Subject: Indoor floor-scrubbing robot

We clean schools, clinics and shopping centres, mostly at night. We need a robot that wets, scrubs and dries hard floors in one pass while our staff do other work. They will only fill, empty, rinse and charge it. We expect to take about 20 a year. It should be a middle-priced machine: cost matters, but not more than keeping it running.

It must pass doors with 900 mm clear width and park in a bay 1.1 m deep under a shelf 1.0 m high. Without water it may weigh up to 110 kg, the limit of our van lifts. Our sites have ramps of 1:12. Between rooms it must carry its cleaning tools at least 20 mm clear of the floor.

It should carry 25 kg of cleaning solution, clean at least 1,200 m² an hour on straight lanes, and run for two hours on a charge. Our charging points are for 24 V machines. Please plan on an average draw of 600 W.

People may still be about. From full speed it must stop within 0.7 m, on wet tile too, and stand safely on a ramp without power. One person must be able to push it away when it is dead. It has to notice people, low objects and the top of a staircase. Staff will lean on it, so allow for 500 N on a top edge.

It will live in wet rooms with ordinary detergents. Daily cleaning of everything that collects dirt must need no tools. Emptying should work into a bucket or a floor sluice.

**Design reasoning**

## What the brief loads

I size for 110 kg plus 25 kg of water, 135 kg in all.

- **Ramp 1:12:** 135 × 9.81 / 12 = 110 N.
- **Output:** at 0.7 m/s, 1,200 m²/h needs a path of 1,200 / 3,600 / 0.7 = 0.48 m.
- **Energy:** 600 W for 2 h is 1,200 Wh.
- **Water:** it starts in one tank and ends in another, so the balance must survive the transfer.

## Fitting brush, tanks and wheels into 1.1 m

| Choice | Taken | Alternative, and why it loses |
|---|---|---|
| Drive | Two hub motors on one axle, castors front and rear | One steered wheel needs 110 N × 0.0825 m = 9.1 N m in a single hub, plus a steering drive |
| Brush | One roller across the robot | Two discs need a second drive or a belt, and push debris aside instead of throwing it into a hopper |
| Tanks | Recovery tank above clean tank | End to end, the tanks' centres lie 334 mm apart, and 25 kg of water moving over shifts the balance by 82 N m; stacked, by 34 N m |
| Shell | Folded, welded aluminium | Moulded panels need large tools for 20 sets a year |

The tank centres lie only 139 mm apart along the robot. The 16 kg battery stands over the front castor as a counterweight.

## Driving, braking and keeping grip

Each 165 mm wheel needs 110 × 0.0825 / 2 = 4.5 N m on the ramp. The motors give 6 N m rated, 12 N m peak, and 1 m/s.

Each hub has a spring-applied brake of 8 N m. Together they give 16 / 0.0825 = 194 N, more than the ramp's 110 N. From 1 m/s, 135 kg stops in 0.35 m, plus 0.1 m for the delay. A hand lever frees each brake for pushing.

An aluminium block and a 10 mm steel cap clamp the axle's flats. The slot is 13 mm deep for 14 mm flats, so the cap closes on the axle before it meets the block. If the castors carried nothing, one axle would take 662 N at 47 mm from the block. That is 31 N m on a section of about 330 mm³, or 94 MPa.

With four points of support in a diamond, a rigid rear castor would lift the drive wheels at the foot of a ramp. The rear castor therefore sits on a sprung arm with 34 mm of travel. The ramp takes 335 / 12 = 28 mm. The spring gives about 135 N at rest and 265 N at the stop. Its beam then sees 27 N m, or about 30 MPa at the drilled section.

## Scrubbing and drying

The 90 mm roller sweeps about 638 mm. At 600 rpm its bristles move at 2.8 m/s. The head presses with about 55 N; at a friction of 0.4 that asks 55 × 0.4 × 0.045 = 1.0 N m. The 100 W geared motor gives 1.4 N m. A stainless hopper behind the brush catches debris.

The squeegee is 770 mm wide, so it covers the whole brush track. Two rubber blades enclose a 12 mm suction channel, and two small wheels set how far the blades bend.

Each tool has a self-locking screw actuator. Its pin pulls at the upper end of a slot. After the tool lands, the rod runs on by 33 mm and the tool floats on its own weight. Lifted, the brush rises 30 mm, but the hopper's rear edge, close to the pivot, clears the floor by only 23 mm.

## Water under suction

The fan pulls up to 10 kPa. On the recovery tank's floor that is 10 kPa × 0.336 m × 0.374 m = 1.26 kN, hence 6 mm walls and an upright stay under the port's cap. A debris basket, a foam demister and a float ball keep dirt and water from the fan. A float switch stops the solution at about 22.5 L recovered, before the ball shuts.

## Pieces for twenty robots a year

| Pieces | Material | Process, and what it asks |
|---|---|---|
| Frame | S235 tube, 25 and 20 mm square, 2 mm wall | Saw, drill, weld; sleeves where bolts cross the larger tubes |
| Deck, shelf, frame brackets, brush hood and end plates | S235 | Laser and bend; one thickness a piece |
| Squeegee bar and arms | S355 | Laser or saw, tap, weld |
| Shell, hatches | 5052 aluminium, 2 and 1.5 mm | Laser and fold; every facet flat |
| Axle blocks, bearing cover; hubs | 6061 | Mill; turn |
| Tanks | HDPE, 4 and 6 mm | Rotational moulding; round corners, openings routed later |
| Nozzle, basket, air screen, filler, bezels | PA12 | Powder printing; no tools |
| Bushes, spring seats | Acetal | Turn |
| Hopper, blade backers and strap | 304 stainless | Laser; the hopper is also bent |
| Blades | Natural rubber | Laser |

Bought: hub motors, castors, brush, gear motor, actuators, fan, pump, valves, scanners, battery, drivers and switchgear.

## Seeing people, objects and stairs

One scanner looks ahead and to the sides at about 144 mm above the floor, the other all round at about 864 mm. Four distance sensors watch the floor outside the tyre tracks, about 700 mm ahead of the front castor and 600 mm behind the rear one. The stop button cuts the drive contactor and the brake relay, so the brakes close.

## Leads, hoses and access

The wheel and brush motors' leads rise through grommets between battery and clean tank to a tray under a splash hood. The suction hose hangs in a bow that takes up the squeegee's movement. The roof scanner's plug is reached through a hatch before the shell comes off.

Assembly runs from the welded frame to wheels, castors, brush head, squeegee, battery and clean tank. Then come the fan with the recovery tank, the electronics, the shell and the rear panel.

Daily cleaning uses wing nuts on hopper and blades, two knobs each on brush and squeegee bar, a push-on hose cuff and a screw cap on the tank. The dump hose unclips from the rear panel and reaches a bucket or sluice.

## Check against the brief

| Target | Verdict |
|---|---|
| Wet, scrub and dry in one pass | Widths met, 770 mm of squeegee behind 638 mm of brush; how dry the floor is left, also in bends, is to be tested |
| Door 900 mm | Met: 810 mm over brush motor and the brush's star knobs |
| Bay 1.1 m deep, 1.0 m high | Met: about 975 mm with the dump hose, which leaves 125 mm for contact edges and cameras; 874 mm high |
| 110 kg dry | To be weighed: estimated at 81 kg; a sum by groups gives about 93 kg |
| 25 kg of solution | Met on paper: 910 cm² × 280 mm, less fittings and rounded corners, is about 25.2 L, where a tank and overflow pipe 8 mm lower would hold 24.5 L; to be checked by filling the first moulding |
| 1,200 m²/h | Met: 0.638 × 0.7 × 3,600 = 1,600 m²/h |
| 2 h at 600 W, 24 V | Met: 24 V × 65 Ah = 1,560 Wh; the actual draw is to be tested. Whether the sites' charging points suit a LiFePO4 battery and the socket's pilot contact must be asked of the buyer |
| Ramp 1:12, standing without power | Met on a dry ramp: 4.5 of 6 N m before rolling resistance; brakes 194 N against 110 N. Grip on a wet ramp is to be tested |
| Stop in 0.7 m | Level dry floor met, 0.45 m; wet tile about 0.6 m, to be tested. From 1 m/s down a 1:12 ramp the brakes alone would take 135 / (2 × 84) + 0.1 = 0.9 m in the dry. Wet tile gives 1² / (2 × 0.5) = 1 m/s², of which the ramp takes 9.81 / 12 = 0.82; before and on each ramp, marked in its map, the robot therefore keeps to 0.3 m/s, for 0.3² / (2 × 0.18) + 0.03 = 0.28 m, and to less if the test on a wet ramp asks it |
| Tools 20 mm clear | Met on a level floor, 23 mm at the lowest point; missed on a 1:12 ramp, with about 16 mm under the hopper at its crest and 15 mm under the squeegee at its foot; the hopper's rear edge must sit 5 mm higher, the brush rise 3 mm more, as the hopper's lip keeps only 26.5 − 7.4 = 19 mm at the crest, and the squeegee 6 mm more. Their strokes and the gaps to sills and level hose are to be worked out, and the clearances measured on a ramp |
| Pushed when dead | Brakes release by hand, but that both levers stay released isn't shown and must be settled with the maker; the effort, with the tools perhaps left on the floor, is to be tested |
| People, low objects, stairs | People and stairs to be tested; low objects missed in part, as no scanner looks below 144 mm, or low down to the rear; a depth camera at each end must cover the floor up to the roof scanner's height, beyond the stopping distance, and be tested on wet, shiny floors; the cameras' places, views and wiring are to be worked out |
| 500 N on a top edge | Met on paper: beside a weld 5052 yields at about 90 MPa, and a shell bracket 3 mm thick would see 156; at 5 mm it sees 156 × (3/5)² = 56 MPa. To be tested. Tipping missed: a front roof corner lies 0.254 m outside the line from drive wheel to front castor, so 500 N asks 127 N m; empty, 58 + 25 × 9.81 × 0.178 = 102 N m hold the nose down, of which the rear spring gives 135 × 0.335 = 45 and the weight 57; as the rear castor lifts off, the weight alone holds (795 − 57 / 0.295) × 0.192 = 116 N m. Wider front supports must be worked out before release |
| Wet rooms, detergents | To be tested; the hub and brush motors, actuators, scanners and distance sensors have no sealing class specified yet, and need one first |
| Daily cleaning without tools | Met: the brush comes out after two star knobs, where M6 bolts would save 5 mm of width but need a spanner; whether the knobs stay tight is to be tested |
| Bucket or sluice | Met: the tank's floor lies 503 mm up, above a bucket's rim at about 300 mm, and the hose reaches over 0.5 m beyond the rear panel |
| Middle price | Not costed; to be done before release |

Of these weak spots I accept the second and third; the others stay open:

- There is no contact bumper, and objects between the two scanner heights can be missed. A contact edge at each end must cut the drive contactor and the brake relay, as the motors' 12 N m peak would overcome the 8 N m brakes. It ends a push, not the blow: from 1 m/s the robot runs on by 0.45 m even in the dry, so the cameras must slow it beforehand, and its force on a leg is to be tested. The edges' run along the faceted nose and past the dump hose, and their wiring, are to be worked out. The model below has neither these edges nor the cameras and the tools' greater clearance yet; all of them hold up its release.
- The brush motor stands outside the shell.
- The squeegee does not swing, so it must be lifted for a turn on the spot.
- The rising brush head closes gaps to the shell and sills. Current limits hold the actuator forces to about 140 and 120 N, to be tested; if a hand can still be hurt, the gaps need guards.
- With the recovery tank full, about 58 N m hold the nose down. Rated drive force takes 145 N × 0.364 m = 53 N m, so the driver limits acceleration to 0.5 m/s², and on a ramp to 0.2. Brakes that close in reverse take 194 N × 0.364 m = 71 N m and lift the nose; how far the rear spring lets it rise is to be worked out.

design.py (build123d, millimetres) builds the pieces and their assembly, and ends with product, the parts list, where each made piece names the folder of its shop programs. Its other words: bodies: what moves as one, the first standing still; joins: how the copies of a body hold; joints: a tree, each at 0 in the pose drawn; holds_by: the pair that keeps a setting, or hand, or load; stops: copies that meet at the end of a range; loops: pins that close a linkage; couples: gears, screws, belts and cables; rolls: how it runs on the floor; springs: their two ends; cables: drawn only; order: each copy with the way it comes from, and how far; show: about six seconds of the product at work; along: threaded on before the wire is fixed; carries: the load of its use; yearly: how many are made in a year; spec: the ratings, loads, sizes and flows of such a product; drives: what moves each axis; tools: tool points with their payload; unit: two parts of one bought reducer or screw; tolerances: datums, sizes and fits that matter, by piece. Part 1 of 5:

FILE: design.py
"""Floor-scrubbing robot: two hub motors, a roller brush, a suction squeegee and a faceted aluminium shell.

The nose points to -y, the robot's left side to +x; the drive axle lies over y = 0.
"""

import math

from build123d import *


X, Y, Z = Vector(1, 0, 0), Vector(0, 1, 0), Vector(0, 0, 1)
SIDES = (-1, 1)
ON_BASE = (Align.CENTER, Align.CENTER, Align.MIN)
UNDER_BASE = (Align.CENTER, Align.CENTER, Align.MAX)
CLEAR = {3: 3.4, 4: 4.5, 5: 5.5, 6: 6.6, 8: 9}  # clearance holes by thread
CLINCH_HOLE = {5: 6.4, 6: 8.7}
LEAD, PLASTIC_PRESS, SLIP = 0.5, 0.04, 0.3  # lead-in chamfers; a side: interference of pressed plastics, play of printed ones
RUBBER_PRESS = 0.5  # a side
PLATE = 4  # lugs, arms and cranks
SHEET = 2  # shell, deck and shelf
EDGE_BREAK, THIN_BREAK = 0.3, 0.2  # on the cut edges of pieces too large for the tumbler; with 0, a piece's function gives it as the laser leaves it

# Shell; its sizes are those of the inner skin
SHELL_X, ROOF_X, ROOF_Z, EAVE_Z = 303, 277, 798, 774
ROOF_TOP = ROOF_Z + SHEET
REAR_Y, ROOF_FRONT_Y, SIDE_FRONT_Y, JAW_Y = 388, -362, -366, -384
HEM_REAR_Z, HEM_FRONT_Z, HEM_STEP_Y = 182, 158, -338
BROW_X, BROW_Y, BROW_Z = 80, -479, 692
TEMPLE_X, TEMPLE_Z = 106, 596
WAIST_X, WAIST_Z, LIP_X, LIP_Z, FACE_Y = 51, 341, 40, 296, -503
CHIN_X, CHIN_TIP_X = 206, 150
EYE_TOP, EYE_INNER, EYE_LOW, EYE_FOOT = (273, 593), (218, 564), (174, 342), (187, 240)  # rim of a nose opening, x and z
EYE_SIDE_Z = (553, 298, 279)
WINDOW = [(283, 547), (265, 574), (227, 550), (181, 327), (193, 263), (278, 292), (282, 302)]  # floor of its bevel
WINDOW_AT, WINDOW_FACING = (283, -365, 400), (0.6, -0.8, -0.025)
BEZEL_LAP, REBATE = 12, 8  # bonded with elastic MS polymer
BEZEL_LAND = 2  # the bevel ends in a square lip in front of the grille
MESH_LAP, MESH_T, MESH_CELL, MESH_WEB = 9, 1, (17, 12), 2
RETURN = 25  # rear flanges
REAR_SCREWS = [(s * 290, z) for s in SIDES for z in (230, 480, 730)]
STOP_AT, START_AT, WARNING_AT, DISPLAY_AT, CHARGE_AT = (230, 700), (230, 630), (230, 580), (-210, 700), (-230, 600)  # on the rear panel
LEVEL_AT, LEVEL_TICK = (-185, 520), 55  # the clip of the clean tank's level and drain hose, and the height of 5 L
SPOUT_AT, SPOUT_OFF, HOSE_GATE = (60, 700), 24, (165, 66, 266)  # the dump hose's clip, and its notch in the rear panel: x, width, top
STIFFENER, STIFFENER_L, STIFFENER_Z = 15, 640, 200

# Hatches
HATCH_T, HATCH_H, HATCH_LAP = 1.5, 12, 12
REAR_HATCH, REAR_HATCH_Y, AJAR = (514, 245), 100, 2.5
SMALL_HATCH, SMALL_HATCH_X, SMALL_HATCH_Y = (140, 146), 188, -338
HINGE_AHEAD, HINGE_DROP, HINGE_Z = 16, 12, ROOF_Z - 12  # hidden gooseneck hinges
REAR_HINGE_X, SMALL_HINGE_X, WASHER_T, HINGE_GAP, HINGE_PIN = 215, 40, 1.6, 2.4, 12
BUFFER_D, BUFFER_H = 20, 10

# Scanners
SCANNER_Y, LOW_SCANNER_Y, LOW_SCANNER_Z = -265, -422, 92
SCANNER_D, SCANNER_LEG, SCANNER_BASE, SCANNER_HEAD, SCANNER_SPACER = 68, 22, 16, 23, 12
SCANNER_LEGS = [(-22, -22), (22, -22), (-15, 38), (15, 38)]
SCANNER_SHELF_D, SCANNER_SHELF_T = 100, 3
# Four drop sensors look out under the shell, at spots 40 mm outside the tyres' tracks: 700 mm ahead of the front castor and 600 behind the rear one
FRONT_DROP, REAR_DROP = (228, -360, 8), (138, 385, 20)  # x and y of a bracket's bend, and its splay
DROP_TILT, DROP_FOOT, DROP_FLANGE, DROP_SEAT, DROP_HOLES = 14, 34, 34, 27, 37

# Frame
TUBE, SMALL_TUBE, TUBE_WALL, TUBE_R = 25, 20, 2, 3
FRAME_Z0 = 162
FRAME_Z, FRAME_Z1 = FRAME_Z0 + TUBE / 2, FRAME_Z0 + TUBE
RAIL_X, FRONT_BEAM_Y, REAR_BEAM_Y, END_BEAM_L = 205, -325, 365, 580
OUTRIGGER_Y, OUTRIGGER_L = (-115, 150), 82.5
SILL_X, SILL_Y0, SILL_L = 293, -130, 325
POST_Y, TOP_RAIL_Z1 = (-295, -45, 250), 500
RIVET_NUT_D, RIVET_NUT_HEAD, RIVET_NUT_L = 7, 0.6, 11.9
SHELF_Z = TOP_RAIL_Z1 + RIVET_NUT_HEAD
SLEEVE_D, SLEEVE_WALL = 14, 2.5
LEAD_CLIP_Y, HOSE_CLIP_Y = -274, -165  # screws under the left rail
LEVEL_CLIP_X = (-117, -68)  # screws under the rear cross beam and the rear end beam
P_CLIPS = {7: (12, 4.4, 278), 13: (14, 6.2, 290), 20: (18, 8, 299)}  # by bundle: reach to the screw, the liner's straight and its arc
P_CLIP_W, P_CLIP_T, P_CLIP_LEGS, P_CLIP_LINER, LEAD_D, LOOM_D = 12, 0.8, 1.8, 1.5, 7, 13
TOP_RAIL_Y0, TOP_RAIL_L, STUB_L = -305, 680, 45
SHELL_SCREW_X, SHELL_HOLE, SHELL_WASHER = 278, 11, (17, 6.4, 3)  # 2.5 mm of play all round, between two weldments
SHELL_BRACKET_T = 5  # with 3, it would yield beside its weld under 500 N on a top edge
DECK_X, DECK_Y, DECK_LIP, DECK_NOTCH = 193, (-424, 190), 15, (150, 28)
DECK_STOP, DECK_STOP_X, DECK_STOP_T, DECK_STOP_TAB, BATTERY_LEAD_IN = (30, 17), 100, 3, (12, 1.5), (14, 25)  # lead-in: length and angle
DECK_WINDOW, DECK_WINDOW_X, DECK_WINDOW_Y = (130, 50), 80, (-376, -276, -194)
DECK_TOP = FRAME_Z1 + SHEET
RISER_Y, RISER_X = -145, (-130, -50, 50, 130)  # cable ways through deck and tray
GROMMET_HOLE, GROMMET_BORE = 30, 24
SHEET_GROMMET = (25, 19, SHEET, 31, 2)  # in deck and roof: hole, bore, panel, flange and lip; the leads' plugs pass it
SHELF_X, SHELF_LIP = RAIL_X + SMALL_TUBE / 2, 30
SHELF_SCREWS = [(s * RAIL_X, y) for s in SIDES for y in (20, 300)]
TRAY_Y, TRAY_T = (-345, -75), 4
TRAY_TOP = SHELF_Z + TRAY_T
TRAY_SCREWS = [(s * RAIL_X, y) for s in SIDES for y in (-255, -110)]

# Drive wheels
WHEEL_D, WHEEL_W, WHEEL_X, RIM_D = 165, 46, 254, 138
AXLE_Z, AXLE_D, AXLE_FLATS, AXLE_OUT = WHEEL_D / 2, 16, 14, 89
BRAKE_D, BRAKE_L = 100, 20  # on the inner side of each hub motor
BLOCK_X, BLOCK_W, BLOCK_L, BLOCK_H, BLOCK_SLOT = 187, 40, 70, 109.5, 13  # axle block
BLOCK_Z = AXLE_Z + AXLE_FLATS / 2 - BLOCK_SLOT
BLOCK_BOLT_Y, CAP_BOLTS, CAP_T = 22, (22, 34), 10  # the cap's screws take 10 N m

# Castors
CASTOR_D = 75  # wheel diameter
CASTOR_W = 25  # tread width
CASTOR_H = 100  # total height, floor to plate top
CASTOR_PL = 77  # plate length
CASTOR_PW = 67  # plate width
CASTOR_PT = 2.5  # plate thickness
CASTOR_HX = 61.5  # bolt holes apart, along the plate's length
CASTOR_HY = 51.5  # bolt holes apart, along its width
CASTOR_HOLE = 8.2  # bolt hole
CASTOR_OFF = 30  # axle behind the swivel axis
CASTOR_HUB = 32  # hub length, between the fork's legs
CASTOR_AXLE = 8  # axle bolt
CASTOR_T = 2.5  # fork sheet thickness
CASTOR_RACE = 50  # diameter of the swivel bearing
CASTOR_RH = 9  # height of the swivel bearing
CASTOR_HOLES = (CASTOR_HY, CASTOR_HX)
REAR_CASTOR_Y = 305  # sprung; it rises 34 mm, of which the foot of a 1:12 ramp takes 28
SWING_X, SWING_Z, SWING_STOP_X, SWING_RANGE, SWING_T, SWING_W = 175, 134, 105, (0, 11), PLATE, 88
HANGER_W, HANGER_EYE, HANGER_BAR_D, HANGER_HOLE = 60, 11, 12, 12.2
# 135 N as fitted, 265 N on the stop. With all the water in the recovery tank 58 N m hold the nose down; the motors' rated torque lifts it with 53, a 1:12 ramp with 35
SEAT_T, SPRING_D, SPRING_WIRE, SPRING_COILS, SPRING_FREE = 3, 40, 3.5, 7, 112
SPRING_Z = CASTOR_H + SWING_T + SEAT_T
SPRING_L = FRAME_Z1 - SEAT_T - SPRING_Z

# Pivots: shoulder screws in acetal bushes
BUSH_D, BUSH_BORE, BUSH_FLANGE, BUSH_L, BUSH_PLAY = 10, 8.2, 4.5, 10, 1
PIVOT_PIN = BUSH_L + 2 * BUSH_PLAY
LUG_W, LUG_EYE = 24, 14
PIVOT_HOLE = 6.1  # drilled close to the thread and masked: at 5 N m a shoulder bears on bare steel with 200 MPa
ARM_OFF = BUSH_PLAY + BUSH_FLANGE + PLATE  # from the middle of a lug to the middle of its arm

# Brush head
BRUSH_Y, BRUSH_Z, BRUSH_D, CORE_D, CORE_BORE = -170, 45, 90, 50, 30
CORE_X = (-366, 284)
HEAD_PIVOT, HEAD_LUG_X = (-82, 128), 288
BAR, BAR_Z, BAR_PITCH, BAR_X = 16, 96, 60, (-382, 300)
END_T, COVER_T, COVER_W, COVER_SCREWS = 5, 13, 62, 48  # end plates and cover clear the floor until the bristles have worn by 9 mm
HOOD_TOP, HOOD_BACK, HOOD_FRONT, HOOD_FOLD = BAR_Z + BAR / 2 + SHEET, BRUSH_Y + 52, BRUSH_Y - 56, (3, 13)
DRIP_AT, DRIP_D, DRIP_WALL, JET_D, JET_PITCH = (-217, 86), 10, 1, 1, 60
MOTOR_W, GEARBOX_L, MOTOR_L, MOTOR_HOLES, MOTOR_PILOT, MOTOR_SHAFT = 57, 40, 57, 47.14, 38.1, 14  # NEMA 23 flange
HOPPER_X, HOPPER_T, HOPPER_FLOOR, HOPPER_BACK = (-344, 288), 1, 14.5, -93.5  # debris tray behind the brush
HOPPER_STUD, HOPPER_HOOK, HOPPER_TONGUE, HOPPER_TOE = (-325, 76), 2, (66, 78), (BRUSH_Y + 24, 2.5)
HUB_D, HUB_COLLAR, HUB_PLUG, DOG_AT, DOG_D = 40, 14, 30, 34, 6
BRUSH_FLOAT = 4  # between the collars: warm water lengthens the core by 1.4 mm

# Lifts: each actuator's pin pulls on the upper end of a slot. Once a tool is on the floor the rod runs on by OVERRUN, and the tool floats on its own weight:
# the brush 15 mm down and 13 up, the squeegee 20 down and 17 up.
SHAFT_AT, SHAFT_D, CRANK_X, FORK_X, SHAFT_LUG_X = (OUTRIGGER_Y[0], 215), 16, 254, 229, 268
LINK_X, LINK_Y, LINK_Z, LINK_W = 260, -217, (HOOD_TOP + LUG_EYE, 197), 6
ACTUATOR_IN, STROKE, ACTUATOR_EYE, CLEVIS_DROP, CLEVIS_T = 180, 75, 20, 18, 3
OVERRUN, FLOAT_SLOT, PIN_HOLE = 33, 56, 6.4
LIFT = STROKE - OVERRUN
ACTUATOR_OUT = ACTUATOR_IN + LIFT
BRUSH_LIFT_X, BRUSH_LIFT_PIN = (CRANK_X + FORK_X) / 2, (-246, 234)
BRUSH_LIFT_TOP = (POST_Y[0], BRUSH_LIFT_PIN[1] + math.sqrt(ACTUATOR_OUT**2 - (POST_Y[0] - BRUSH_LIFT_PIN[0]) ** 2))
WIPER_PIVOT, WIPER_LUG_X = (60, 130), RAIL_X - (TUBE + PLATE) / 2
WIPER_ARM_X = WIPER_LUG_X - ARM_OFF
WIPER_LIFT_X, WIPER_LIFT_PIN = -WIPER_ARM_X + (CRANK_X - FORK_X) / 2, (POST_Y[2], 140)
WIPER_LIFT_TOP = (POST_Y[2], WIPER_LIFT_PIN[1] + ACTUATOR_OUT)

# Squeegee
CARRIER_Y, CARRIER_L, CARRIER_T, CARRIER_Z = 175, 750, 6, (45, 105)
BLADE_L, BLADE_H, BLADE_T, CHANNEL, BLADE_BOLT_Z = 770, 65, 3, 12, 55
BACKER_T, BACKER_Z, FRONT_LIP_Z = 1, 14, 2  # a strip inside each blade holds the channel open against the suction
CHANNEL_Y = CARRIER_Y + CARRIER_T + BLADE_T + BACKER_T + CHANNEL / 2
BLADE_BOLT_X = [65 + 55 * k for k in range(6)]
BLADE_BOLTS = [s * x for s in SIDES for x in BLADE_BOLT_X]
SPACER_HOLE, END_WALL_W, END_WALL_Z, STRAP_Z, BLADE_SLIT = 6, 14, 10, 25, 3.5
NOZZLE_L, NOZZLE_TOP, NOZZLE_TAIL, SUCTION_D, CUFF = 150, (212, 132), 22, 38, (48, 40, 20)  # cuff: outside, length, grip
# Two knobs clamp the carrier to a yoke on the arms. With the yoke lifted and the cuff pulled off, the bar drops to the floor and is drawn out to the left
YOKE_L, YOKE_H, KNOB_X = 484, 25, 230
KNOB_Z = CARRIER_Z[1] - YOKE_H / 2
# In work the bar sinks 5 mm on to two wheels, and the rear blade trails at 45 degrees; slots set them 4 mm up or down. It is lifted for a turn on the spot
SUPPORT_X, SUPPORT_AT, SUPPORT_D, SUPPORT_W, SUPPORT_SET, SUPPORT_SLEEVE = 92, (238, 25), 40, 18, 4, (10, 6.2, 20)

# Tanks, battery and fan
TANK_W, TANK_R, GROOVE, TANK_PLAY = 348, 20, 8, 2
CLEAN_WALL, DIRTY_WALL, DIRTY_BEAD_Y = 4, 6, 175  # the recovery tank bears the fan's full 10 kPa
CLEAN_L, CLEAN_H, CLEAN_Y = 282, 296, 39
DIRTY_L, DIRTY_H, DIRTY_Y, DIRTY_Z = 386, 282, 178, SHELF_Z + SHEET
OUTLET_AT, INLET_AT, OVERFLOW_AT, CLEAN_FLOAT_AT, SUMP_AT = (-72, 120), (132, -50), (-110, CLEAN_Y), (-120, -58), (-135, 0)
CLEAN_FLOAT_L, DIRTY_FLOAT_L = 283, 105  # they switch at 2 L left, and at 22.5 L taken up: 39 mm before the float ball shuts the intake in still air, 15 mm with the fan at 20 L/s
SUCTION_AT, FAN_AT, DRAIN_AT, DIRTY_FLOAT_AT = (45, 258), (-55, 258), (135, 215), (-120, 20)
STAY_AT, STAY_D, STAY_GAP = (10, 212), 25, 1  # under suction it props the tank's floor against the port's cap
CAGE_AT, CAGE_D, BALL_D, BALL_SEAT, BALL_RISE, DEMISTER = (-42, 193), 56, 50, 36, 45, (72, 78)
CAGE_SLOTS, CAGE_SLOT_W = 8, 16
PORT_Y, PORT_D, PORT_SCREWS, PORT_T = 223, 200, 222, 6
GASKET_T, GASKET_SET = 3, 2
SUCTION_PIPE, AIR_PIPE, DRAIN_PIPE, SPOUT_PIPE = (38, 3, 286), (50, 3, 260), (32, 3, 36), (32, 3, 120)  # outside, wall, length
OUTLET_PIPE, INLET_PIPE, OVERFLOW_PIPE, EXHAUST_PIPE = (10, 1.5, 28), (32, 3, 28), (20, 2, 308), (38, 1.5, 75)
SUMP_PIPE, LEVEL_PIPE = (16, 2, 24), (16, 2, 80)
HOSES = {"Feed": (10, 13), "Drain": (32, 38), "Fill": (32, 36), "Suction": (38, 44), "Level": (16, 20)}  # tail and outside
HOSE_GRIP, HOSE_SQUEEZE, FEED_HOSE, LEVEL_HOSE = 14, 0.2, HOSES["Feed"][1], HOSES["Level"][1]
BATTERY, BATTERY_Y, BATTERY_PLAY = (330, 175, 240), FRONT_BEAM_Y, 3  # over the front castor, against the water's weight
TIE_X, TIE_T, TIE_Y = 181, 4, (BATTERY_Y + TUBE, 85, 70)
FAN_D, FAN_STUDS, FAN_GAP, FAN_HORN = 145, 172, 5, (-95, 48, -38)
EXHAUST_AT = (-RAIL_X - (TUBE + EXHAUST_PIPE[0]) / 2, FAN_AT[1] + FAN_HORN[1])  # the wet air leaves under the robot
PUMP_AT, VALVE_AT, STRAINER_AT, PUMP_STUDS, VALVE_STUDS = (20, 45), (33, -60), (OUTLET_AT[0], 0), 70, 56
DRAIN_VALVE_AT, DRAIN_FOOT, DRAIN_SCREWS = (262, 228, 184), 66, [(-8, s * 25) for s in SIDES]
DRAIN_BALL_Z, DRAIN_TAIL, DRAIN_BORE, DRAIN_TURN = 52, 52, 24, 25
DRAIN_WAY = Y.rotate(Axis.Z, DRAIN_TURN)

# Electrics: middle on the tray, body, and the way that the two mounting ears point
BOARD, BOARD_AT, BOARD_HOLES, BOARD_SPACER = (80, 150, 1.6), (-28, -265), (70, 140), 10
UNITS = {
    "Wheel driver": ((-128, -250), (97, 150, 31), Y),
    "Computer": ((80, -284), (104, 110, 45), X),
    "Brush driver": ((78, -194), (96, 56, 25), X),
    "Converter": ((166, -250), (34, 74, 32), Y),
    "Contactor": ((-48, -100), (52, 42, 58), X),
    "Fan relay": ((40, -100), (48, 42, 26), X),
    "Bus bar": ((132, -100), (64, 24, 22), X),
    "Brake relay": ((0, -152), (44, 36, 36), Y),
}
EAR = 7
HOOD_X, HOOD_Z, HOOD_T, HOOD_LIP = 190, 712, 1.5, 10
# Under the right small hatch: the isolator, the roof scanner's plug, and the fuses as middle and body. Under the left one, outside the splash hood: the filler
ISOLATOR_AT, SCANNER_PLUG_AT, SCANNER_PLUG_H = (-150, -268), (-108, -268), 50
FUSE_BOXES = {"Fuse holder": ((-143, -312), (60, 28, 30)), "Branch fuses": ((-143, -222), (60, 36, 30))}
FUSE_FLANGE = 3
FILLER_AT, FILLER_D, FILLER_MOUTH, FILLER_TAIL, FILLER_LEDGE = (222, -248), 76, (-15, 0, 70), 42, 8
FILLER_SCREWS = [(HOOD_X, FILLER_AT[1] + s * 26, HOOD_Z - 14) for s in SIDES]


def at(place, up=Z, along=None):
    """A place whose z axis points up, and whose x axis points along."""
    return Location(Plane(place, along or (Y if abs(Vector(up).normalized().X) > 0.9 else X), up))


def upright(x, y=0, z=0):
    """The place of a plate that is drawn as seen from the robot's left."""
    return at((x, y, z), X, Y)


def across(point):
    return Vector(-point.X, point.Y, point.Z)


def plane_through(a, b, c):
    return Plane(a, z_dir=(b - a).cross(c - a))


def onto(plane, x, z):
    """The point of a plane that lies at x and z."""
    n, o = plane.z_dir, plane.origin
    return Vector(x, o.Y - (n.X * (x - o.X) + n.Z * (z - o.Z)) / n.Y, z)


def relative(point, origin):
    return point[0] - origin[0], point[1] - origin[1]


def folded(facets, t, inside, edge_break=0, free=lambda point: False):
    """A folded sheet from the corners of its inner faces; faces with a common edge are joined by a bend of radius t.
    Its cut edges are broken outside; inside only where they are free, as a seam keeps its square root."""
    faces = [Face(Wire.make_polygon(f)) for f in facets]
    normals = [f.normal_at() * math.copysign(1, f.normal_at().dot(f.center() - Vector(inside))) for f in faces]
    bends = []
    for i, k in ((i, k) for k in range(len(faces)) for i in range(k)):
        if faces[i].distance_to(faces[k]) < 1e-3 and sum(faces[i].distance_to(p) < 1e-3 for p in facets[k]) == 2:
            bends.append((i, k, next(Vector(p) for p in facets[k] if faces[i].distance_to(p) < 1e-3)))
    axes = [(corner - (normals[i] + normals[k]) * t / (1 + normals[i].dot(normals[k])), normals[i].cross(normals[k]).normalized()) for i, k, corner in bends]
    for (i, k, _), (centre, way) in zip(bends, axes):
        faces[i] = faces[i].split(Plane(centre, z_dir=normals[i].cross(way)), Keep.TOP)
        faces[k] = faces[k].split(Plane(centre, z_dir=way.cross(normals[k])), Keep.TOP)
    with BuildPart() as sheet:
        for face, normal in zip(faces, normals):
            plate = Solid.extrude(face, normal * t)
            inner, *_, outer = plate.faces().sort_by(Axis(face.center(), normal))
            rim = [*outer.edges(), *(e for e in inner.edges() if free(e.center()))]
            cuts = [e for e in rim if all((e.center() - centre).cross(way).length > 2.1 * t for centre, way in axes)]
            add(plate.chamfer(edge_break, None, cuts) if edge_break and cuts else plate)
        for (i, k, _), (centre, way) in zip(bends, axes):
            spans = [[way.dot(Vector(v) - centre) for v in faces[n].vertices() if abs(normals[n].cross(way).dot(Vector(v) - centre)) < 1e-4] for n in (i, k)]
            ends = [centre + way * max(map(min, spans)), centre + way * min(map(max, spans))]
            root = Face(Wire.make_polygon([ends[0] + normals[i] * t, ends[1] + normals[i] * t, ends[1] + normals[i] * 2 * t, ends[0] + normals[i] * 2 * t]))
            revolve(root, Axis(centre, way), normals[i].get_angle(normals[k]))
    return sheet.part


def skins(sheet):
    """The two broad faces of a sheet."""
    return sheet.faces().sort_by(SortBy.AREA)[-2:]


def cut_edges(sheet, t):
    """The edges along the cuts of a sheet that is t thick."""
    through = lambda edge: abs(edge.length - t) < 1e-4
    return [e for cut in sheet.faces() if any(map(through, cut.edges())) for e in cut.edges() if not through(e)]


def strip(points, t):
    """The section of a bent strip from the corners of its middle line; the bends have an inner radius of t."""
    line = [Vector(p) for p in points]
    ways = [(b - a).normalized() for a, b in zip(line, line[1:])]
    lefts = [(Z.cross(a) + Z.cross(b)) / (1 + a.dot(b)) for a, b in zip(ways[:1] + ways, ways + ways[-1:])]
    section = Face(Wire.make_polygon([p - n * t / 2 for p, n in zip(line, lefts)] + [p + n * t / 2 for p, n in zip(line, lefts)][::-1]))
    for p, n, a, b in zip(line[1:], lefts[1:], ways, ways[1:]):
        for side in SIDES:
            corner = section.vertices().sort_by_distance(p + n * side * t / 2)[0]
            section = section.fillet_2d(t if side * a.cross(b).Z > 0 else 2 * t, [corner])
    return section


def outline(points, r=0):
    """A polygon; a corner takes the radius r, or the one given as its third number."""
    face = Face(Wire.make_polygon([p[:2] for p in points]))
    for p in points:
        if radius := p[2] if len(p) > 2 else r:
            face = face.fillet_2d(radius, [face.vertices().sort_by_distance(Vector(p[:2]))[0]])
    return face if face.normal_at().Z > 0 else -face


def turned(points):
    """A body of revolution about z from its corners (radius, height)."""
    with BuildPart() as body:
        with BuildSketch(Plane.XZ):
            add(outline(points))
        revolve(axis=Axis.Z)
    return body.part


# ---------------------------------------------------------------- Shell
# Creases of the nose on the robot's left; each facet is flat
CABIN = (0, 0, 480)
ROOF_CORNER, EAVE_CORNER = Vector(ROOF_X, ROOF_FRONT_Y, ROOF_Z), Vector(SHELL_X, SIDE_FRONT_Y, EAVE_Z)
BROW, WAIST, LIP = Vector(BROW_X, BROW_Y, BROW_Z), Vector(WAIST_X, FACE_Y, WAIST_Z), Vector(LIP_X, FACE_Y, LIP_Z)
BROW_PLANE, EAVE_PLANE = plane_through(ROOF_CORNER, BROW, across(BROW)), plane_through(ROOF_CORNER, EAVE_CORNER, EAVE_CORNER + Y)
TEMPLE = onto(plane_through(BROW, across(BROW), WAIST), TEMPLE_X, TEMPLE_Z)
UPPER_PLANE = plane_through(BROW, TEMPLE, EAVE_CORNER)
EAVE_TIP = Vector(UPPER_PLANE.intersect(BROW_PLANE.intersect(EAVE_PLANE)))
RIM_TOP, RIM_INNER = onto(UPPER_PLANE, *EYE_TOP), onto(UPPER_PLANE, *EYE_INNER)
RIM_LOW = onto(plane_through(TEMPLE, WAIST, RIM_INNER), *EYE_LOW)
RIM_FOOT = onto(plane_through(WAIST, LIP, RIM_LOW), *EYE_FOOT)
RIM_SIDE = [Vector(SHELL_X, y, z) for y, z in zip((SIDE_FRONT_Y, SIDE_FRONT_Y, JAW_Y), EYE_SIDE_Z)]
JAW_CORNER = Vector(SHELL_X, JAW_Y, HEM_FRONT_Z)
CHIN = onto(plane_through(JAW_CORNER, RIM_SIDE[2], RIM_FOOT), CHIN_X, HEM_FRONT_Z)
RIM = [RIM_SIDE[0], RIM_TOP, RIM_INNER, RIM_LOW, RIM_FOOT, RIM_SIDE[2], RIM_SIDE[1]]
CHEEK = [[EAVE_CORNER, EAVE_TIP, BROW, TEMPLE, RIM_INNER, RIM_TOP], [EAVE_CORNER, RIM_TOP, RIM_SIDE[0]], [TEMPLE, WAIST, RIM_LOW, RIM_INNER], [WAIST, LIP, RIM_FOOT, RIM_LOW]]
JAW = [JAW_CORNER, RIM_SIDE[2], RIM_FOOT, CHIN]
CHIN_TIP = onto(plane_through(LIP, RIM_FOOT, CHIN), CHIN_TIP_X, HEM_FRONT_Z)
CHIN_WING = [LIP, RIM_FOOT, CHIN, CHIN_TIP]
REAR_EAVE = Vector(SHELL_X, REAR_Y, EAVE_Z)
SIDE_WALL = [EAVE_CORNER, REAR_EAVE, (SHELL_X, REAR_Y, HEM_REAR_Z), (SHELL_X, HEM_STEP_Y + 6, HEM_FRONT_Z + 5), (SHELL_X, HEM_STEP_Y, HEM_FRONT_Z), JAW_CORNER, RIM_SIDE[2], RIM_SIDE[1]]
JAW_PLANE = Plane(JAW_CORNER, Z, Z.cross(RIM_FOOT - JAW_CORNER)).offset(SHEET / 2)
WINDOW_PLANE = Plane(WINDOW_AT, Z.cross(Vector(WINDOW_FACING)), WINDOW_FACING)
FACING, REBATE_PLANE = WINDOW_PLANE.z_dir, WINDOW_PLANE.offset(-BEZEL_LAND)
WINDOW_CORNERS = [WINDOW_PLANE.to_local_coords(onto(WINDOW_PLANE, *p)) for p in WINDOW]
HATCH_FRONTS = [(0, REAR_HATCH_Y), *((s * SMALL_HATCH_X, SMALL_HATCH_Y) for s in SIDES)]


def on_side(plane, side):
    """The place of a flat piece on the left (1), or turned over on the right (-1)."""
    return Location(plane if side > 0 else Plane(across(plane.origin), across(plane.x_dir), -across(plane.z_dir)))


def on_hem(point):
    return point.Z < HEM_REAR_Z


def make_roof(edge_break=EDGE_BREAK):
    top = [across(ROOF_CORNER), ROOF_CORNER, (ROOF_X, REAR_Y, ROOF_Z), (-ROOF_X, REAR_Y, ROOF_Z)]
    flange = [(s * (ROOF_X - 5), REAR_Y, z) for s, z in ((-1, ROOF_Z), (1, ROOF_Z), (1, ROOF_Z - RETURN), (-1, ROOF_Z - RETURN))]
    with BuildPart() as roof:
        add(folded([top, flange], SHEET, CABIN, edge_break, free=lambda p: p.Z < ROOF_Z - SHEET))
        with BuildSketch(Plane.XY.offset(ROOF_Z)):
            for (x, y), (w, l) in zip(HATCH_FRONTS, (REAR_HATCH, SMALL_HATCH, SMALL_HATCH)):
                with Locations((x, y + l / 2)):
                    RectangleRounded(w - 2 * HATCH_LAP, l - 2 * HATCH_LAP, 6)
            with Locations((0, SCANNER_Y)):
                Circle(SHEET_GROMMET[0] / 2)  # scanner lead
                with Locations(*SCANNER_LEGS):
                    Circle(CLEAR[3] / 2)
        extrude(amount=SHEET, mode=Mode.SUBTRACT)
        if edge_break:
            chamfer([e for skin in skins(roof) for opening in skin.inner_wires() for e in opening.edges()], edge_break)
    return roof.part


def make_left_side(edge_break=EDGE_BREAK):
    bevel = [EAVE_CORNER, REAR_EAVE, (ROOF_X, REAR_Y, ROOF_Z), ROOF_CORNER, EAVE_TIP]
    flange = [(x, REAR_Y, z) for x, z in ((SHELL_X, EAVE_Z - 6), (SHELL_X, HEM_REAR_Z + 4), (SHELL_X - RETURN, HEM_REAR_Z + 4), (SHELL_X - RETURN, EAVE_Z - 6))]
    with BuildPart() as side:
        add(folded([SIDE_WALL, bevel, flange], SHEET, CABIN, edge_break, free=lambda p: on_hem(p) or p.Y > REAR_Y - SHEET))
        with Locations(*[at((x, REAR_Y, z), Y) for x, z in REAR_SCREWS if x > 0]):
            Cylinder(CLINCH_HOLE[5] / 2, 3 * SHEET, mode=Mode.SUBTRACT)
    return side.part


def make_right_side(edge_break=EDGE_BREAK):
    return mirror(make_left_side(edge_break), Plane.YZ)


def make_nose(edge_break=EDGE_BREAK):
    both = lambda *left: [*left, *map(across, left[::-1])]
    return folded([both(BROW, TEMPLE, WAIST), both(ROOF_CORNER, EAVE_TIP, BROW), both(WAIST, LIP)], SHEET, CABIN, edge_break)


def make_chin(edge_break=EDGE_BREAK):
    return folded([[LIP, CHIN_TIP, across(CHIN_TIP), across(LIP)], CHIN_WING, [across(p) for p in CHIN_WING]], SHEET, CABIN, edge_break, free=on_hem)


def make_left_cheek(edge_break=EDGE_BREAK):
    return folded(CHEEK, SHEET, CABIN, edge_break)


def make_right_cheek(edge_break=EDGE_BREAK):
    return mirror(make_left_cheek(edge_break), Plane.YZ)


def make_jaw_plate():
    with BuildPart() as jaw:
        with BuildSketch():
            add(outline([tuple(JAW_PLANE.to_local_coords(p))[:2] for p in JAW]))
        extrude(amount=SHEET / 2, both=True)
    return jaw.part


def make_left_bezel():
    """The bevel round a nose opening; its lap is bonded behind the shell, and the grille lies in its rebate."""
    floor = [WINDOW_PLANE.from_local_coords(p) for p in WINDOW_CORNERS]
    rim = Wire.make_polygon([tuple(WINDOW_PLANE.to_local_coords(p))[:2] for p in RIM])
    bevels = [Face.make_surface_from_curves(Edge.make_line(floor[k - 1], floor[k]), Edge.make_line(RIM[k - 1], RIM[k])) for k in range(len(RIM))]
    with BuildPart() as bezel:
        with BuildSketch(WINDOW_PLANE.offset(-REBATE)):
            add(Face(rim.offset_2d(BEZEL_LAP, Kind.ARC)))
        extrude(amount=60)
        with BuildSketch(REBATE_PLANE):
            add(Face(Wire.make_polygon(WINDOW_CORNERS).offset_2d(MESH_LAP + 0.5, Kind.ARC)))
        extrude(amount=-REBATE, mode=Mode.SUBTRACT)
        with BuildSketch(REBATE_PLANE):
            add(Face(Wire.make_polygon(WINDOW_CORNERS)))
        extrude(amount=BEZEL_LAND, mode=Mode.SUBTRACT)
        for face in [Face(Wire.make_polygon(f)) for f in (floor, *CHEEK, JAW, CHIN_WING, SIDE_WALL)] + bevels:
            add(Solid.extrude(face, FACING * 120), mode=Mode.SUBTRACT)
    return bezel.part


def make_right_bezel():
    return mirror(make_left_bezel(), Plane.YZ)


def make_grille(edge_break=THIN_BREAK):
    window, (w, h) = Face(Wire.make_polygon(WINDOW_CORNERS)), MESH_CELL
    diamond = lambda web: [p * (1 - web * math.hypot(w, h) / (w * h)) / 2 for p in (X * w, Y * h, -X * w, -Y * h)]
    cells = [Vector((i + k % 2 / 2) * w, k * h / 2) for i in range(-10, 2) for k in range(-26, 32)]
    with BuildPart() as mesh:
        with BuildSketch():
            Polygon(*diamond(MESH_WEB))
        extrude(amount=MESH_T / 2, both=True)
        if edge_break:
            with BuildSketch(Plane.XY.offset(-MESH_T / 2)):
                Polygon(*diamond(MESH_WEB - 2 * edge_break))
            extrude(amount=edge_break, taper=45)
            mirror(about=Plane.XY)
    with BuildPart() as grille:
        with BuildSketch(Plane.XY.offset(-MESH_T / 2)):
            add(Face(window.outer_wire().offset_2d(MESH_LAP, Kind.ARC)))
        extrude(amount=MESH_T)
        if edge_break:
            chamfer([e for skin in skins(grille) for e in skin.edges()], edge_break)
        with Locations(*[c for c in cells if window.is_inside(c)]):
            add(mesh.part, mode=Mode.SUBTRACT)
    return grille.part


def make_rear_panel(edge_break=EDGE_BREAK):
    """Service panel with the controls, the charging socket, the dump hose's notch, the level hose's ticks and slots for the fan motor's cooling air."""
    edge = [(SHELL_X + 1, HEM_REAR_Z), (SHELL_X + 1, EAVE_Z), (ROOF_X, ROOF_Z + 1)]
    with BuildPart() as panel:
        with BuildSketch():
            add(outline(edge + [(-x, z) for x, z in edge[::-1]], 2))
            with Locations(*REAR_SCREWS):
                Circle(CLEAR[5] / 2 + 0.5, mode=Mode.SUBTRACT)
            with Locations(STOP_AT, START_AT, WARNING_AT, DISPLAY_AT, CHARGE_AT):
                Circle(22.3 / 2, mode=Mode.SUBTRACT)  # IEC 60947-5-1 panel hole
            with Locations((0, 430)), GridLocations(110, 16, 3, 6):
                SlotOverall(90, 6, mode=Mode.SUBTRACT)
            with Locations((HOSE_GATE[0], HEM_REAR_Z)):
                SlotOverall(2 * (HOSE_GATE[2] - HEM_REAR_Z), HOSE_GATE[1], rotation=90, mode=Mode.SUBTRACT)
            with Locations(SPOUT_AT, LEVEL_AT):
                Circle(CLEAR[4] / 2, mode=Mode.SUBTRACT)
            with Locations(*[(LEVEL_AT[0] - LEVEL_HOSE, CLEAN_FULL_Z - LEVEL_TICK * k) for k in range(5)]):
                SlotOverall(16, 3, mode=Mode.SUBTRACT)
        extrude(amount=SHEET)
        if edge_break:
            chamfer([e for skin in skins(panel) for cut in skin.wires() for e in cut.edges() if not e.is_closed], edge_break)
    return panel.part


def make_shell_bracket():
    """Stands on an end beam."""
    reach, mid = SHELL_X - SHELL_SCREW_X, SHELL_BRACKET_T / 2
    with BuildPart() as bracket:
        with BuildSketch(Plane.XZ):
            add(strip([(-12, mid), (reach - mid, mid), (reach - mid, 45)], SHELL_BRACKET_T))
        extrude(amount=15, both=True)
        Hole(CLINCH_HOLE[6] / 2)
    return bracket.part


def make_stiffener():
    with BuildPart() as angle:
        with BuildSketch():
            Polygon((0, 0), (STIFFENER, 0), (STIFFENER, SHEET), (SHEET, SHEET), (SHEET, STIFFENER), (0, STIFFENER), align=None)
        extrude(amount=STIFFENER_L / 2, both=True)
    return angle.part


def hatch(size, edge_break=0):
    """A shallow pan, drawn about its hinge line."""
    x, y0, y1 = size[0] / 2 - HATCH_T, HINGE_AHEAD + HATCH_T, HINGE_AHEAD + size[1] - HATCH_T
    top = [Vector(a, b, ROOF_TOP - HINGE_Z + HATCH_H - HATCH_T) for a, b in ((-x, y0), (x, y0), (x, y1), (-x, y1))]
    skirts = []
    for a, b in zip(top, top[1:] + top[:1]):
        gap, down = (b - a).normalized() * 0.3, Z * (HATCH_T - HATCH_H)
        skirts.append([a + gap, b - gap, b - gap + down, a + gap + down])
    return folded([top, *skirts], HATCH_T, (0, (y0 + y1) / 2, 0), edge_break, free=lambda p: True)


def make_rear_hatch(edge_break=EDGE_BREAK):
    return hatch(REAR_HATCH, edge_break)


def make_small_hatch():
    return hatch(SMALL_HATCH)


def make_gooseneck():
    """Swings round the edge of the roof opening; its straight flank meets the roof at 90 degrees, and its foot ribs the hatch."""
    top, inner, outer, foot = ROOF_TOP - HINGE_Z + HATCH_H - HATCH_T, 37, 58, 125
    with BuildPart() as neck:
        with BuildSketch():
            Circle(outer)
            Circle(inner, mode=Mode.SUBTRACT)
            Polygon((0, -outer), (outer, -outer), (outer, top), (0, top), align=None, mode=Mode.INTERSECT)
            Polygon((inner - 6, top), (inner - 6, top - 4), (outer - 4, top - 20), (foot, top - 5), (foot, top), align=None)
            add(outline([(-8, 8, 7.5), (-8, -outer, 6), (0, -outer), (HINGE_DROP, -inner), (HINGE_DROP, -HINGE_DROP), (7, 8, 6)]))
            Circle(6.3 / 2, mode=Mode.SUBTRACT)
        extrude(amount=PLATE / 2, both=True)
    return neck.part


def roof_lug(*front):
    with BuildPart() as lug:
        with BuildSketch():
            add(outline([*front, (-8, -8, 7.5), (8, -8, 7.5), (22, HINGE_DROP - 3), (22, HINGE_DROP)]))
            Circle(6.3 / 2, mode=Mode.SUBTRACT)
        extrude(amount=PLATE / 2, both=True)
    return lug.part


def make_roof_lug():
    return roof_lug((-8, HINGE_DROP))


def make_rear_roof_lug():
    """Its tail spreads a push on the open rear hatch over the roof."""
    return roof_lug((-130, HINGE_DROP), (-130, HINGE_DROP - 5))


def make_scanner_base():
    top = SCANNER_LEG + SCANNER_BASE
    with BuildPart() as base:
        with BuildSketch(Plane.XY.offset(SCANNER_LEG)):
            Circle(SCANNER_D / 2 + 1.5)
            with Locations((0, 50)):
                Circle(17)
            make_hull()
        extrude(amount=SCANNER_BASE)
        fillet(base.edges().group_by(Axis.Z)[-1], 2)
        with Locations(*SCANNER_LEGS):
            Cylinder(3.5, SCANNER_LEG, align=ON_BASE)
            Cylinder(1.5, 10, align=ON_BASE, mode=Mode.SUBTRACT)
        with Locations((0, 51, SCANNER_LEG)):
            Cylinder(12, 16, align=UNDER_BASE)  # belt motor
            Cylinder(9, SCANNER_BASE + 4, align=ON_BASE)  # its pulley
        with Locations((0, 0, SCANNER_LEG)):
            Box(16, 8, 6, align=UNDER_BASE)  # socket
        with Locations((0, 0, top)):
            Cylinder(10.05, 10, align=UNDER_BASE, mode=Mode.SUBTRACT)
    return base.part


def make_scanner_head():
    r = SCANNER_D / 2
    with BuildPart() as head:
        add(turned([(0, -10), (10, -10), (10, 0.5), (r, 0.5), (r, 5), (r - 1, 6), (r - 1.5, SCANNER_HEAD + 1, 3), (0, SCANNER_HEAD + 1)]))
        for x, d in ((-13, 8), (13, 12)):  # laser and lens
            with Locations(at((x, -r, 14), -Y)):
                Cylinder(d / 2, 20, mode=Mode.SUBTRACT)
    return head.part


def make_scanner_shelf():
    """The disc under the nose, on a tongue that shares the castor's front bolts."""
    t = SCANNER_SHELF_T
    rise, riser, bolts = CASTOR_H + PLATE + t - LOW_SCANNER_Z, SCANNER_SHELF_D / 2 - 3, FRONT_BEAM_Y - CASTOR_HOLES[1] / 2 - LOW_SCANNER_Y
    with BuildPart() as shelf:
        with BuildSketch(Plane.YZ):
            add(strip([(-SCANNER_SHELF_D / 2, -t / 2), (riser, -t / 2), (riser, rise - t / 2), (bolts + 12, rise - t / 2)], t))
        extrude(amount=SCANNER_SHELF_D / 2, both=True)
        with BuildSketch():
            Circle(SCANNER_SHELF_D / 2)
            with Locations((0, 60)):
                Rectangle(74, 120)
            with Locations(*[(y, -x) for x, y in SCANNER_LEGS]):
                Circle(CLEAR[3] / 2, mode=Mode.SUBTRACT)
            with Locations((0, bolts)), GridLocations(CASTOR_HOLES[0], 0, 2, 1):
                Circle(CLEAR[8] / 2, mode=Mode.SUBTRACT)
        extrude(amount=2 * rise, both=True, mode=Mode.INTERSECT)
    return shelf.part


DROP_PLACE = Rot(90 + DROP_TILT, 0, 0) * Pos(0, -DROP_SEAT, SHEET / 2)  # a sensor's seat, from its bracket's bend


def make_drop_bracket():
    """Welded on the front beam or under the rear one; its flange hangs down and leans in."""
    tip = -Y.rotate(Axis.Z, DROP_TILT) * DROP_FLANGE
    with BuildPart() as bracket:
        with BuildSketch(Plane.YZ):
            add(strip([(DROP_FOOT, 0), (0, 0), (tip.X, tip.Y)], SHEET))
        extrude(amount=DROP_HOLES / 2 + 6, both=True)
        with Locations(DROP_PLACE), GridLocations(DROP_HOLES, 0, 2, 1):
            Hole(3 / 2, 2 * SHEET)
    return bracket.part


def make_drop_sensor():
    """It looks along z; its socket points to +y."""
    with BuildPart() as sensor:
        with BuildSketch():
            SlotCenterToCenter(DROP_HOLES, 7.5)
            with GridLocations(DROP_HOLES, 0, 2, 1):
                Circle(3.2 / 2, mode=Mode.SUBTRACT)
        extrude(amount=1.5)
        Box(29.5, 13, 7, align=ON_BASE)
        Box(29.5, 8.4, 13.5, align=ON_BASE)
        with Locations((0, 9.5, 0)):
            Box(10, 6, 5, align=ON_BASE)
        with Locations((-10, 0, 13.5), (10, 0, 13.5)):
            Hole(3, 1)  # lenses
    return sensor.part


# ---------------------------------------------------------------- Frame: square steel tube, MIG welded
RAIL_L = REAR_BEAM_Y - FRONT_BEAM_Y - TUBE
RAIL_Y, TOP_RAIL_Y = (REAR_BEAM_Y + FRONT_BEAM_Y) / 2, TOP_RAIL_Y0 + TOP_RAIL_L / 2
CROSS_BEAM_L, POST_L = 2 * RAIL_X - TUBE, TOP_RAIL_Z1 - SMALL_TUBE - FRAME_Z1
SEAT_PIN, THROUGH, BEAM_SLEEVE = 8, TUBE + 4, (SHELL_HOLE + 2 * SLEEVE_WALL, SLEEVE_WALL, TUBE - TUBE_WALL)
# Each tube lies along x: size, length, and its holes as (x, diameter, the side that they start on, depth)
TUBES = {
    "End beam": (TUBE, END_BEAM_L, [(s * SHELL_SCREW_X, d, way, 4 * TUBE_WALL) for s in SIDES for d, way in ((BEAM_SLEEVE[0] + 0.2, -Z), (SHELL_HOLE, Z))]
                 + [(LEVEL_CLIP_X[1], RIVET_NUT_D, -Z, 3 * TUBE_WALL)]),
    "Rail": (TUBE, RAIL_L, [(s * BLOCK_BOLT_Y - RAIL_Y, d, way, 3 * TUBE_WALL) for s in SIDES for d, way in ((SLEEVE_D + 0.2, -Y), (CLEAR[8], Y))]
             + [(y - RAIL_Y, RIVET_NUT_D, Z, THROUGH) for y in (LEAD_CLIP_Y, HOSE_CLIP_Y)]),
    "Cross beam": (TUBE, CROSS_BEAM_L, [(LEVEL_CLIP_X[0], RIVET_NUT_D, -Z, 3 * TUBE_WALL)]),
    "Spring beam": (TUBE, 2 * RAIL_X + TUBE, [(0, SEAT_PIN, Z, THROUGH)]),
    "Outrigger": (TUBE, OUTRIGGER_L, []),
    "Sill": (SMALL_TUBE, SILL_L, []),
    "Post": (SMALL_TUBE, POST_L, [(0, 4, Y, THROUGH)]),
    "Top rail": (SMALL_TUBE, TOP_RAIL_L, [(y - TOP_RAIL_Y, RIVET_NUT_D, Z, 3 * TUBE_WALL) for x, y in SHELF_SCREWS + TRAY_SCREWS if x > 0]),
    "Stub": (SMALL_TUBE, STUB_L, []),
}


def make_tube(name):
    size, length, holes = TUBES[name]
    with BuildPart() as tube:
        with BuildSketch(Plane.YZ):
            RectangleRounded(size, size, TUBE_R)
            RectangleRounded(size - 2 * TUBE_WALL, size - 2 * TUBE_WALL, TUBE_R - TUBE_WALL, mode=Mode.SUBTRACT)
        extrude(amount=length / 2, both=True)
        for x, d, way, depth in holes:
            with Locations(at(X * x + way * size / 2, way)):
                Hole(d / 2, depth)
    return tube.part


def make_rail_sleeve():
    """Stands on a rail's inner wall and is welded in its outer one, so that an axle block's bolt clamps solid metal."""
    return make_ring(SLEEVE_D, SLEEVE_D - 2 * SLEEVE_WALL, TUBE)


def make_beam_sleeve():
    """Does the same in an end beam, for a screw of the shell."""
    return make_pipe(BEAM_SLEEVE)


DECK_STUDS = [(x + s * pitch / 2, y) for (x, y), pitch in ((PUMP_AT, PUMP_STUDS), (VALVE_AT, VALVE_STUDS), (STRAINER_AT, VALVE_STUDS)) for s in SIDES]
# The foot of each stop, and the way away from what it holds
BATTERY_STOPS, TANK_STOPS = [[(Vector(k * DECK_STOP_X, y + s * (length / 2 + play + DECK_STOP_T / 2)), Y * s) for s in SIDES for k in SIDES]
                             for y, length, play in ((BATTERY_Y, BATTERY[1], BATTERY_PLAY), (CLEAN_Y, CLEAN_L, TANK_PLAY))]


def make_deck(edge_break=EDGE_BREAK):
    x = DECK_X - SHEET / 2
    with BuildPart() as deck:
        with BuildSketch(Plane.XZ.offset(-DECK_Y[1])):
            add(strip([(-x, DECK_LIP), (-x, SHEET / 2), (x, SHEET / 2), (x, DECK_LIP)], SHEET))
        extrude(amount=DECK_Y[1] - DECK_Y[0])
        with BuildSketch():
            with Locations((0, DECK_Y[1])):
                RectangleRounded(DECK_NOTCH[0], 2 * DECK_NOTCH[1], 10)  # the suction hose swings here
            with Locations(*[(s * DECK_WINDOW_X, y) for s in SIDES for y in DECK_WINDOW_Y]):
                RectangleRounded(*DECK_WINDOW, 12)
        extrude(amount=SHEET, mode=Mode.SUBTRACT)
        if edge_break:
            chamfer(cut_edges(deck, SHEET), edge_break)
        with Locations(*[(s * TIE_X, y) for s in SIDES for y in TIE_Y[:2]]):
            Hole(CLEAR[6] / 2)
        with Locations(*[(x, RISER_Y) for x in RISER_X]):
            Hole(SHEET_GROMMET[0] / 2)
        with Locations(OUTLET_AT, OVERFLOW_AT, SUMP_AT):
            Hole(GROMMET_HOLE / 2)
        with Locations(*DECK_STUDS):
            Hole(5 / 2)
        with BuildSketch():
            with Locations(*[foot for foot, _ in BATTERY_STOPS + TANK_STOPS]):
                Rectangle(DECK_STOP_TAB[0] + 0.4, DECK_STOP_T + 0.4)
        extrude(amount=SHEET, mode=Mode.SUBTRACT)
    return deck.part

def make_deck_stop():
    """Stands ahead of or behind the clean tank, with its tab in a slot of the deck."""
    (w, h), (tab, deep) = DECK_STOP, DECK_STOP_TAB
    with BuildPart() as stop:
        with BuildSketch():
            add(outline([(-w / 2, 0), (w / 2, 0), (w / 2, h, 3), (-w / 2, h, 3)]))
            Rectangle(tab, 2 * deep)
        extrude(amount=DECK_STOP_T / 2, both=True)
    return stop.part


def make_battery_stop():
    """Does the same for the battery; its top leans out as a lead-in."""
    (w, h), (tab, deep), (lead, lean) = DECK_STOP, DECK_STOP_TAB, BATTERY_LEAD_IN
    tip = Y * h + Y.rotate(Axis.Z, -lean) * lead
    with BuildPart() as stop:
        with BuildSketch(Plane.YZ):
            add(strip([(0, 0), (0, h), (tip.X, tip.Y)], DECK_STOP_T))
        extrude(amount=w / 2, both=True)
        Box(tab, DECK_STOP_T, deep, align=UNDER_BASE)
    return stop.part


def lug(reach, hole):
    """A plate with an eye at the origin and its welded edge at y = reach."""
    with BuildPart() as plate:
        with BuildSketch():
            Circle(LUG_W / 2 - 1)
            with Locations((0, reach / 2)):
                Rectangle(LUG_W - 2, reach)
            Circle(hole / 2, mode=Mode.SUBTRACT)
        extrude(amount=PLATE / 2, both=True)
    return plate.part


def make_short_lug():
    return lug(LUG_EYE, PIVOT_HOLE)


def make_long_lug():
    return lug(FRAME_Z1 - 6 - WIPER_PIVOT[1], PIVOT_HOLE)


def make_shaft_lug():
    return lug(SHAFT_AT[1] - FRAME_Z1, BUSH_D)


def make_clevis():
    """Takes an actuator's upper eye."""
    x = (ACTUATOR_EYE + 1 + CLEVIS_T) / 2
    with BuildPart() as clevis:
        with BuildSketch(Plane.XZ):
            add(strip([(-x, -9), (-x, CLEVIS_DROP - CLEVIS_T / 2), (x, CLEVIS_DROP - CLEVIS_T / 2), (x, -9)], CLEVIS_T))
        extrude(amount=9, both=True)
        with Locations(upright(0)):
            Hole(PIN_HOLE / 2)
    return clevis.part


def make_castor_bracket():
    """Hangs the front castor under the front beam, which lies in the steps of its walls."""
    x, high = 48, FRAME_Z0 - CASTOR_H
    with BuildPart() as bracket:
        with BuildSketch(Plane.XZ):
            add(strip([(-x, high + 20), (-x, PLATE / 2), (x, PLATE / 2), (x, high + 20)], PLATE))
        extrude(amount=44, both=True)
        with BuildSketch(Plane.YZ):
            Polygon((-44, 0), (44, 0), (44, high + 20), (TUBE / 2, high + 20), (TUBE / 2, high), (-TUBE / 2 - 6, high), (-44, 30), align=None)
        extrude(amount=2 * x, both=True, mode=Mode.INTERSECT)
        with GridLocations(*CASTOR_HOLES, 2, 2):
            Hole(CLEAR[8] / 2)
    return bracket.part


HANGER_BAR_L, HANGER_THREAD = SWING_W - 2 * (SWING_T + BUSH_FLANGE + BUSH_PLAY), 14


def make_castor_hanger():
    """Carries the two bars of the rear castor's arm; it is welded under the spring beam and, with its end, to the left rail."""
    y, top, reach = (HANGER_W - SWING_T) / 2, FRAME_Z1 - SWING_Z - SWING_T / 2, SWING_X - SWING_STOP_X
    with BuildPart() as hanger:
        with BuildSketch(Plane.YZ.offset(-reach - HANGER_EYE)):
            add(strip([(-y, -HANGER_EYE), (-y, top), (y, top), (y, -HANGER_EYE)], SWING_T))
        extrude(amount=RAIL_X - TUBE / 2 - SWING_STOP_X + HANGER_EYE)
        with Locations(at((0, 0, 0), Y), at((-reach, 0, 0), Y)):
            Hole(HANGER_HOLE / 2)
    return hanger.part


def tapped_bar(d, length, depth):
    """Round bar with an M6 thread for a shoulder screw in each end."""
    with BuildPart() as bar:
        Cylinder(d / 2, length)
        with Locations(*[at((0, 0, s * length / 2), Z * s) for s in SIDES]):
            Hole(3, depth)
            Hole(2.5, depth + 3.5)
    return bar.part


def make_hanger_bar():
    """Welded through the hanger, as the arm's pivot or its stop. Its length leaves the arm's bushes 1 mm a side, however the hanger is bent."""
    return tapped_bar(HANGER_BAR_D, HANGER_BAR_L, HANGER_THREAD)


def make_castor_arm():
    y, floor, reach = (SWING_W - SWING_T) / 2, CASTOR_H - SWING_Z + SWING_T / 2, SWING_X - SWING_STOP_X
    with BuildPart() as arm:
        with BuildSketch(Plane.YZ.offset(-SWING_X - 44)):
            add(strip([(-y, 14), (-y, floor), (y, floor), (y, 14)], SWING_T))
        extrude(amount=SWING_X + 56)
        with BuildSketch(Plane.XZ):
            Circle(BUSH_D / 2)
            with BuildLine(mode=Mode.PRIVATE) as travel:
                CenterArc((0, 0), reach, 180 + SWING_RANGE[0], SWING_RANGE[1] - SWING_RANGE[0])
            SlotArc(travel.line.edge(), 8.3)
        extrude(amount=SWING_W, both=True, mode=Mode.SUBTRACT)
        with Locations((-SWING_X, 0)):
            Hole(SEAT_PIN / 2)
            with GridLocations(*CASTOR_HOLES[::-1], 2, 2):
                Hole(CLEAR[8] / 2)
    return arm.part


SEAT_R, GUIDE_R, SEAT_RIM = SEAT_PIN / 2 + PLASTIC_PRESS, SPRING_D / 2 - SPRING_WIRE - 0.5, SPRING_D / 2 + 1
SPRING_SEAT = [(0, -3), (SEAT_R - LEAD, -3), (SEAT_R, LEAD - 3), (SEAT_R, 0), (SEAT_RIM, 0), (SEAT_RIM, SEAT_T), (GUIDE_R, SEAT_T), (GUIDE_R, 10), (GUIDE_R - 1, 11), (0, 11)]


def make_spring_seat():
    return turned(SPRING_SEAT)


def make_castor_spring():
    """The room that its coils take"""
    return make_ring(SPRING_D, SPRING_D - 2 * SPRING_WIRE, SPRING_L)


def make_valve_bracket():
    """The drain valve stands on it, with its stem in the fork."""
    reach, y = DRAIN_VALVE_AT[0] - RAIL_X - TUBE / 2, DRAIN_FOOT / 2
    with BuildPart() as plate:
        with BuildSketch():
            add(outline([(-reach, -y), (18, -y, 12), (18, y, 12), (-reach, y)]))
            with Locations((15, 0)):
                SlotCenterToCenter(30, 19, mode=Mode.SUBTRACT)
            with Locations(*DRAIN_SCREWS):
                Circle(CLEAR[5] / 2, mode=Mode.SUBTRACT)
        extrude(amount=-PLATE)
    return plate.part


BUSH_R = BUSH_D / 2 + PLASTIC_PRESS
PIVOT_BUSH = [(BUSH_BORE / 2 + 0.3, 0), (8, 0), (8, BUSH_FLANGE), (BUSH_R, BUSH_FLANGE), (BUSH_R, BUSH_L - 0.3), (BUSH_R - 0.3, BUSH_L), (BUSH_BORE / 2, BUSH_L), (BUSH_BORE / 2, 0.3)]


def make_pivot_bush():
    return turned(PIVOT_BUSH)


# ---------------------------------------------------------------- Drive wheels and castors
SADDLE_DEPTH, CHEEK_FACE = BLOCK_Z + BLOCK_H - FRAME_Z0, BLOCK_X - RAIL_X + TUBE / 2
AXLE_SLOT_W, CAP_THREAD = AXLE_D + 0.2, 18


def make_axle_block():
    """A rail lies on its ledge and is bolted to its cheek, which stands inboard; the slot below takes the axle's flats."""
    with BuildPart() as block:
        Box(BLOCK_W, BLOCK_L, BLOCK_H, align=ON_BASE)
        with Locations((CHEEK_FACE, 0, BLOCK_H)):
            Box(BLOCK_W, BLOCK_L, SADDLE_DEPTH, align=(Align.MAX, Align.CENTER, Align.MAX), mode=Mode.SUBTRACT)
        Box(BLOCK_W, AXLE_SLOT_W, BLOCK_SLOT, align=ON_BASE, mode=Mode.SUBTRACT)
        chamfer(block.edges().group_by(Axis.Z)[-1].filter_by(Axis.Y).sort_by(Axis.X)[:1] + block.edges().group_by(Axis.Z)[0].filter_by(Axis.X).sort_by(Axis.Y)[1:3], LEAD)
        with Locations(*[upright(0, s * BLOCK_BOLT_Y, FRAME_Z - BLOCK_Z) for s in SIDES]):
            Hole(CLEAR[8] / 2)
        with GridLocations(*CAP_BOLTS, 2, 2):
            Cylinder(4, CAP_THREAD, align=ON_BASE, mode=Mode.SUBTRACT)
            Cylinder(6.8 / 2, CAP_THREAD + 4, align=ON_BASE, mode=Mode.SUBTRACT)
    return block.part


def make_axle_cap():
    with BuildPart() as cap:
        with BuildSketch():
            RectangleRounded(BLOCK_W + 4, BLOCK_L, 4)
            with GridLocations(*CAP_BOLTS, 2, 2):
                Circle(CLEAR[8] / 2, mode=Mode.SUBTRACT)
        extrude(amount=-CAP_T)
    return cap.part


def make_hub_stator():
    """Hollow axle and 27-slot stator of a hub motor; z points out from the robot."""
    with BuildPart() as stator:
        add(turned([(0, -AXLE_OUT), (7.5, -AXLE_OUT), (8, 0.5 - AXLE_OUT), (8, -24), (8.5, -24), (8.5, -14), (12, -14), (12, -3), (36, -3), (36, -12), (52, -12),
                    (52, 10), (36, 10), (36, 1), (12, 1), (12, 12), (8.5, 12), (8.5, 20), (0, 20)]))
        with PolarLocations(48, 27):
            Box(12, 3, 30, mode=Mode.SUBTRACT)
        with Locations((0, 0, -AXLE_OUT)):
            Cylinder(4.5, 66, align=ON_BASE, mode=Mode.SUBTRACT)
            with GridLocations(0, AXLE_FLATS + 4, 1, 2):
                Box(AXLE_D, 4, BLOCK_W + 5, align=ON_BASE, mode=Mode.SUBTRACT)
    return stator.part
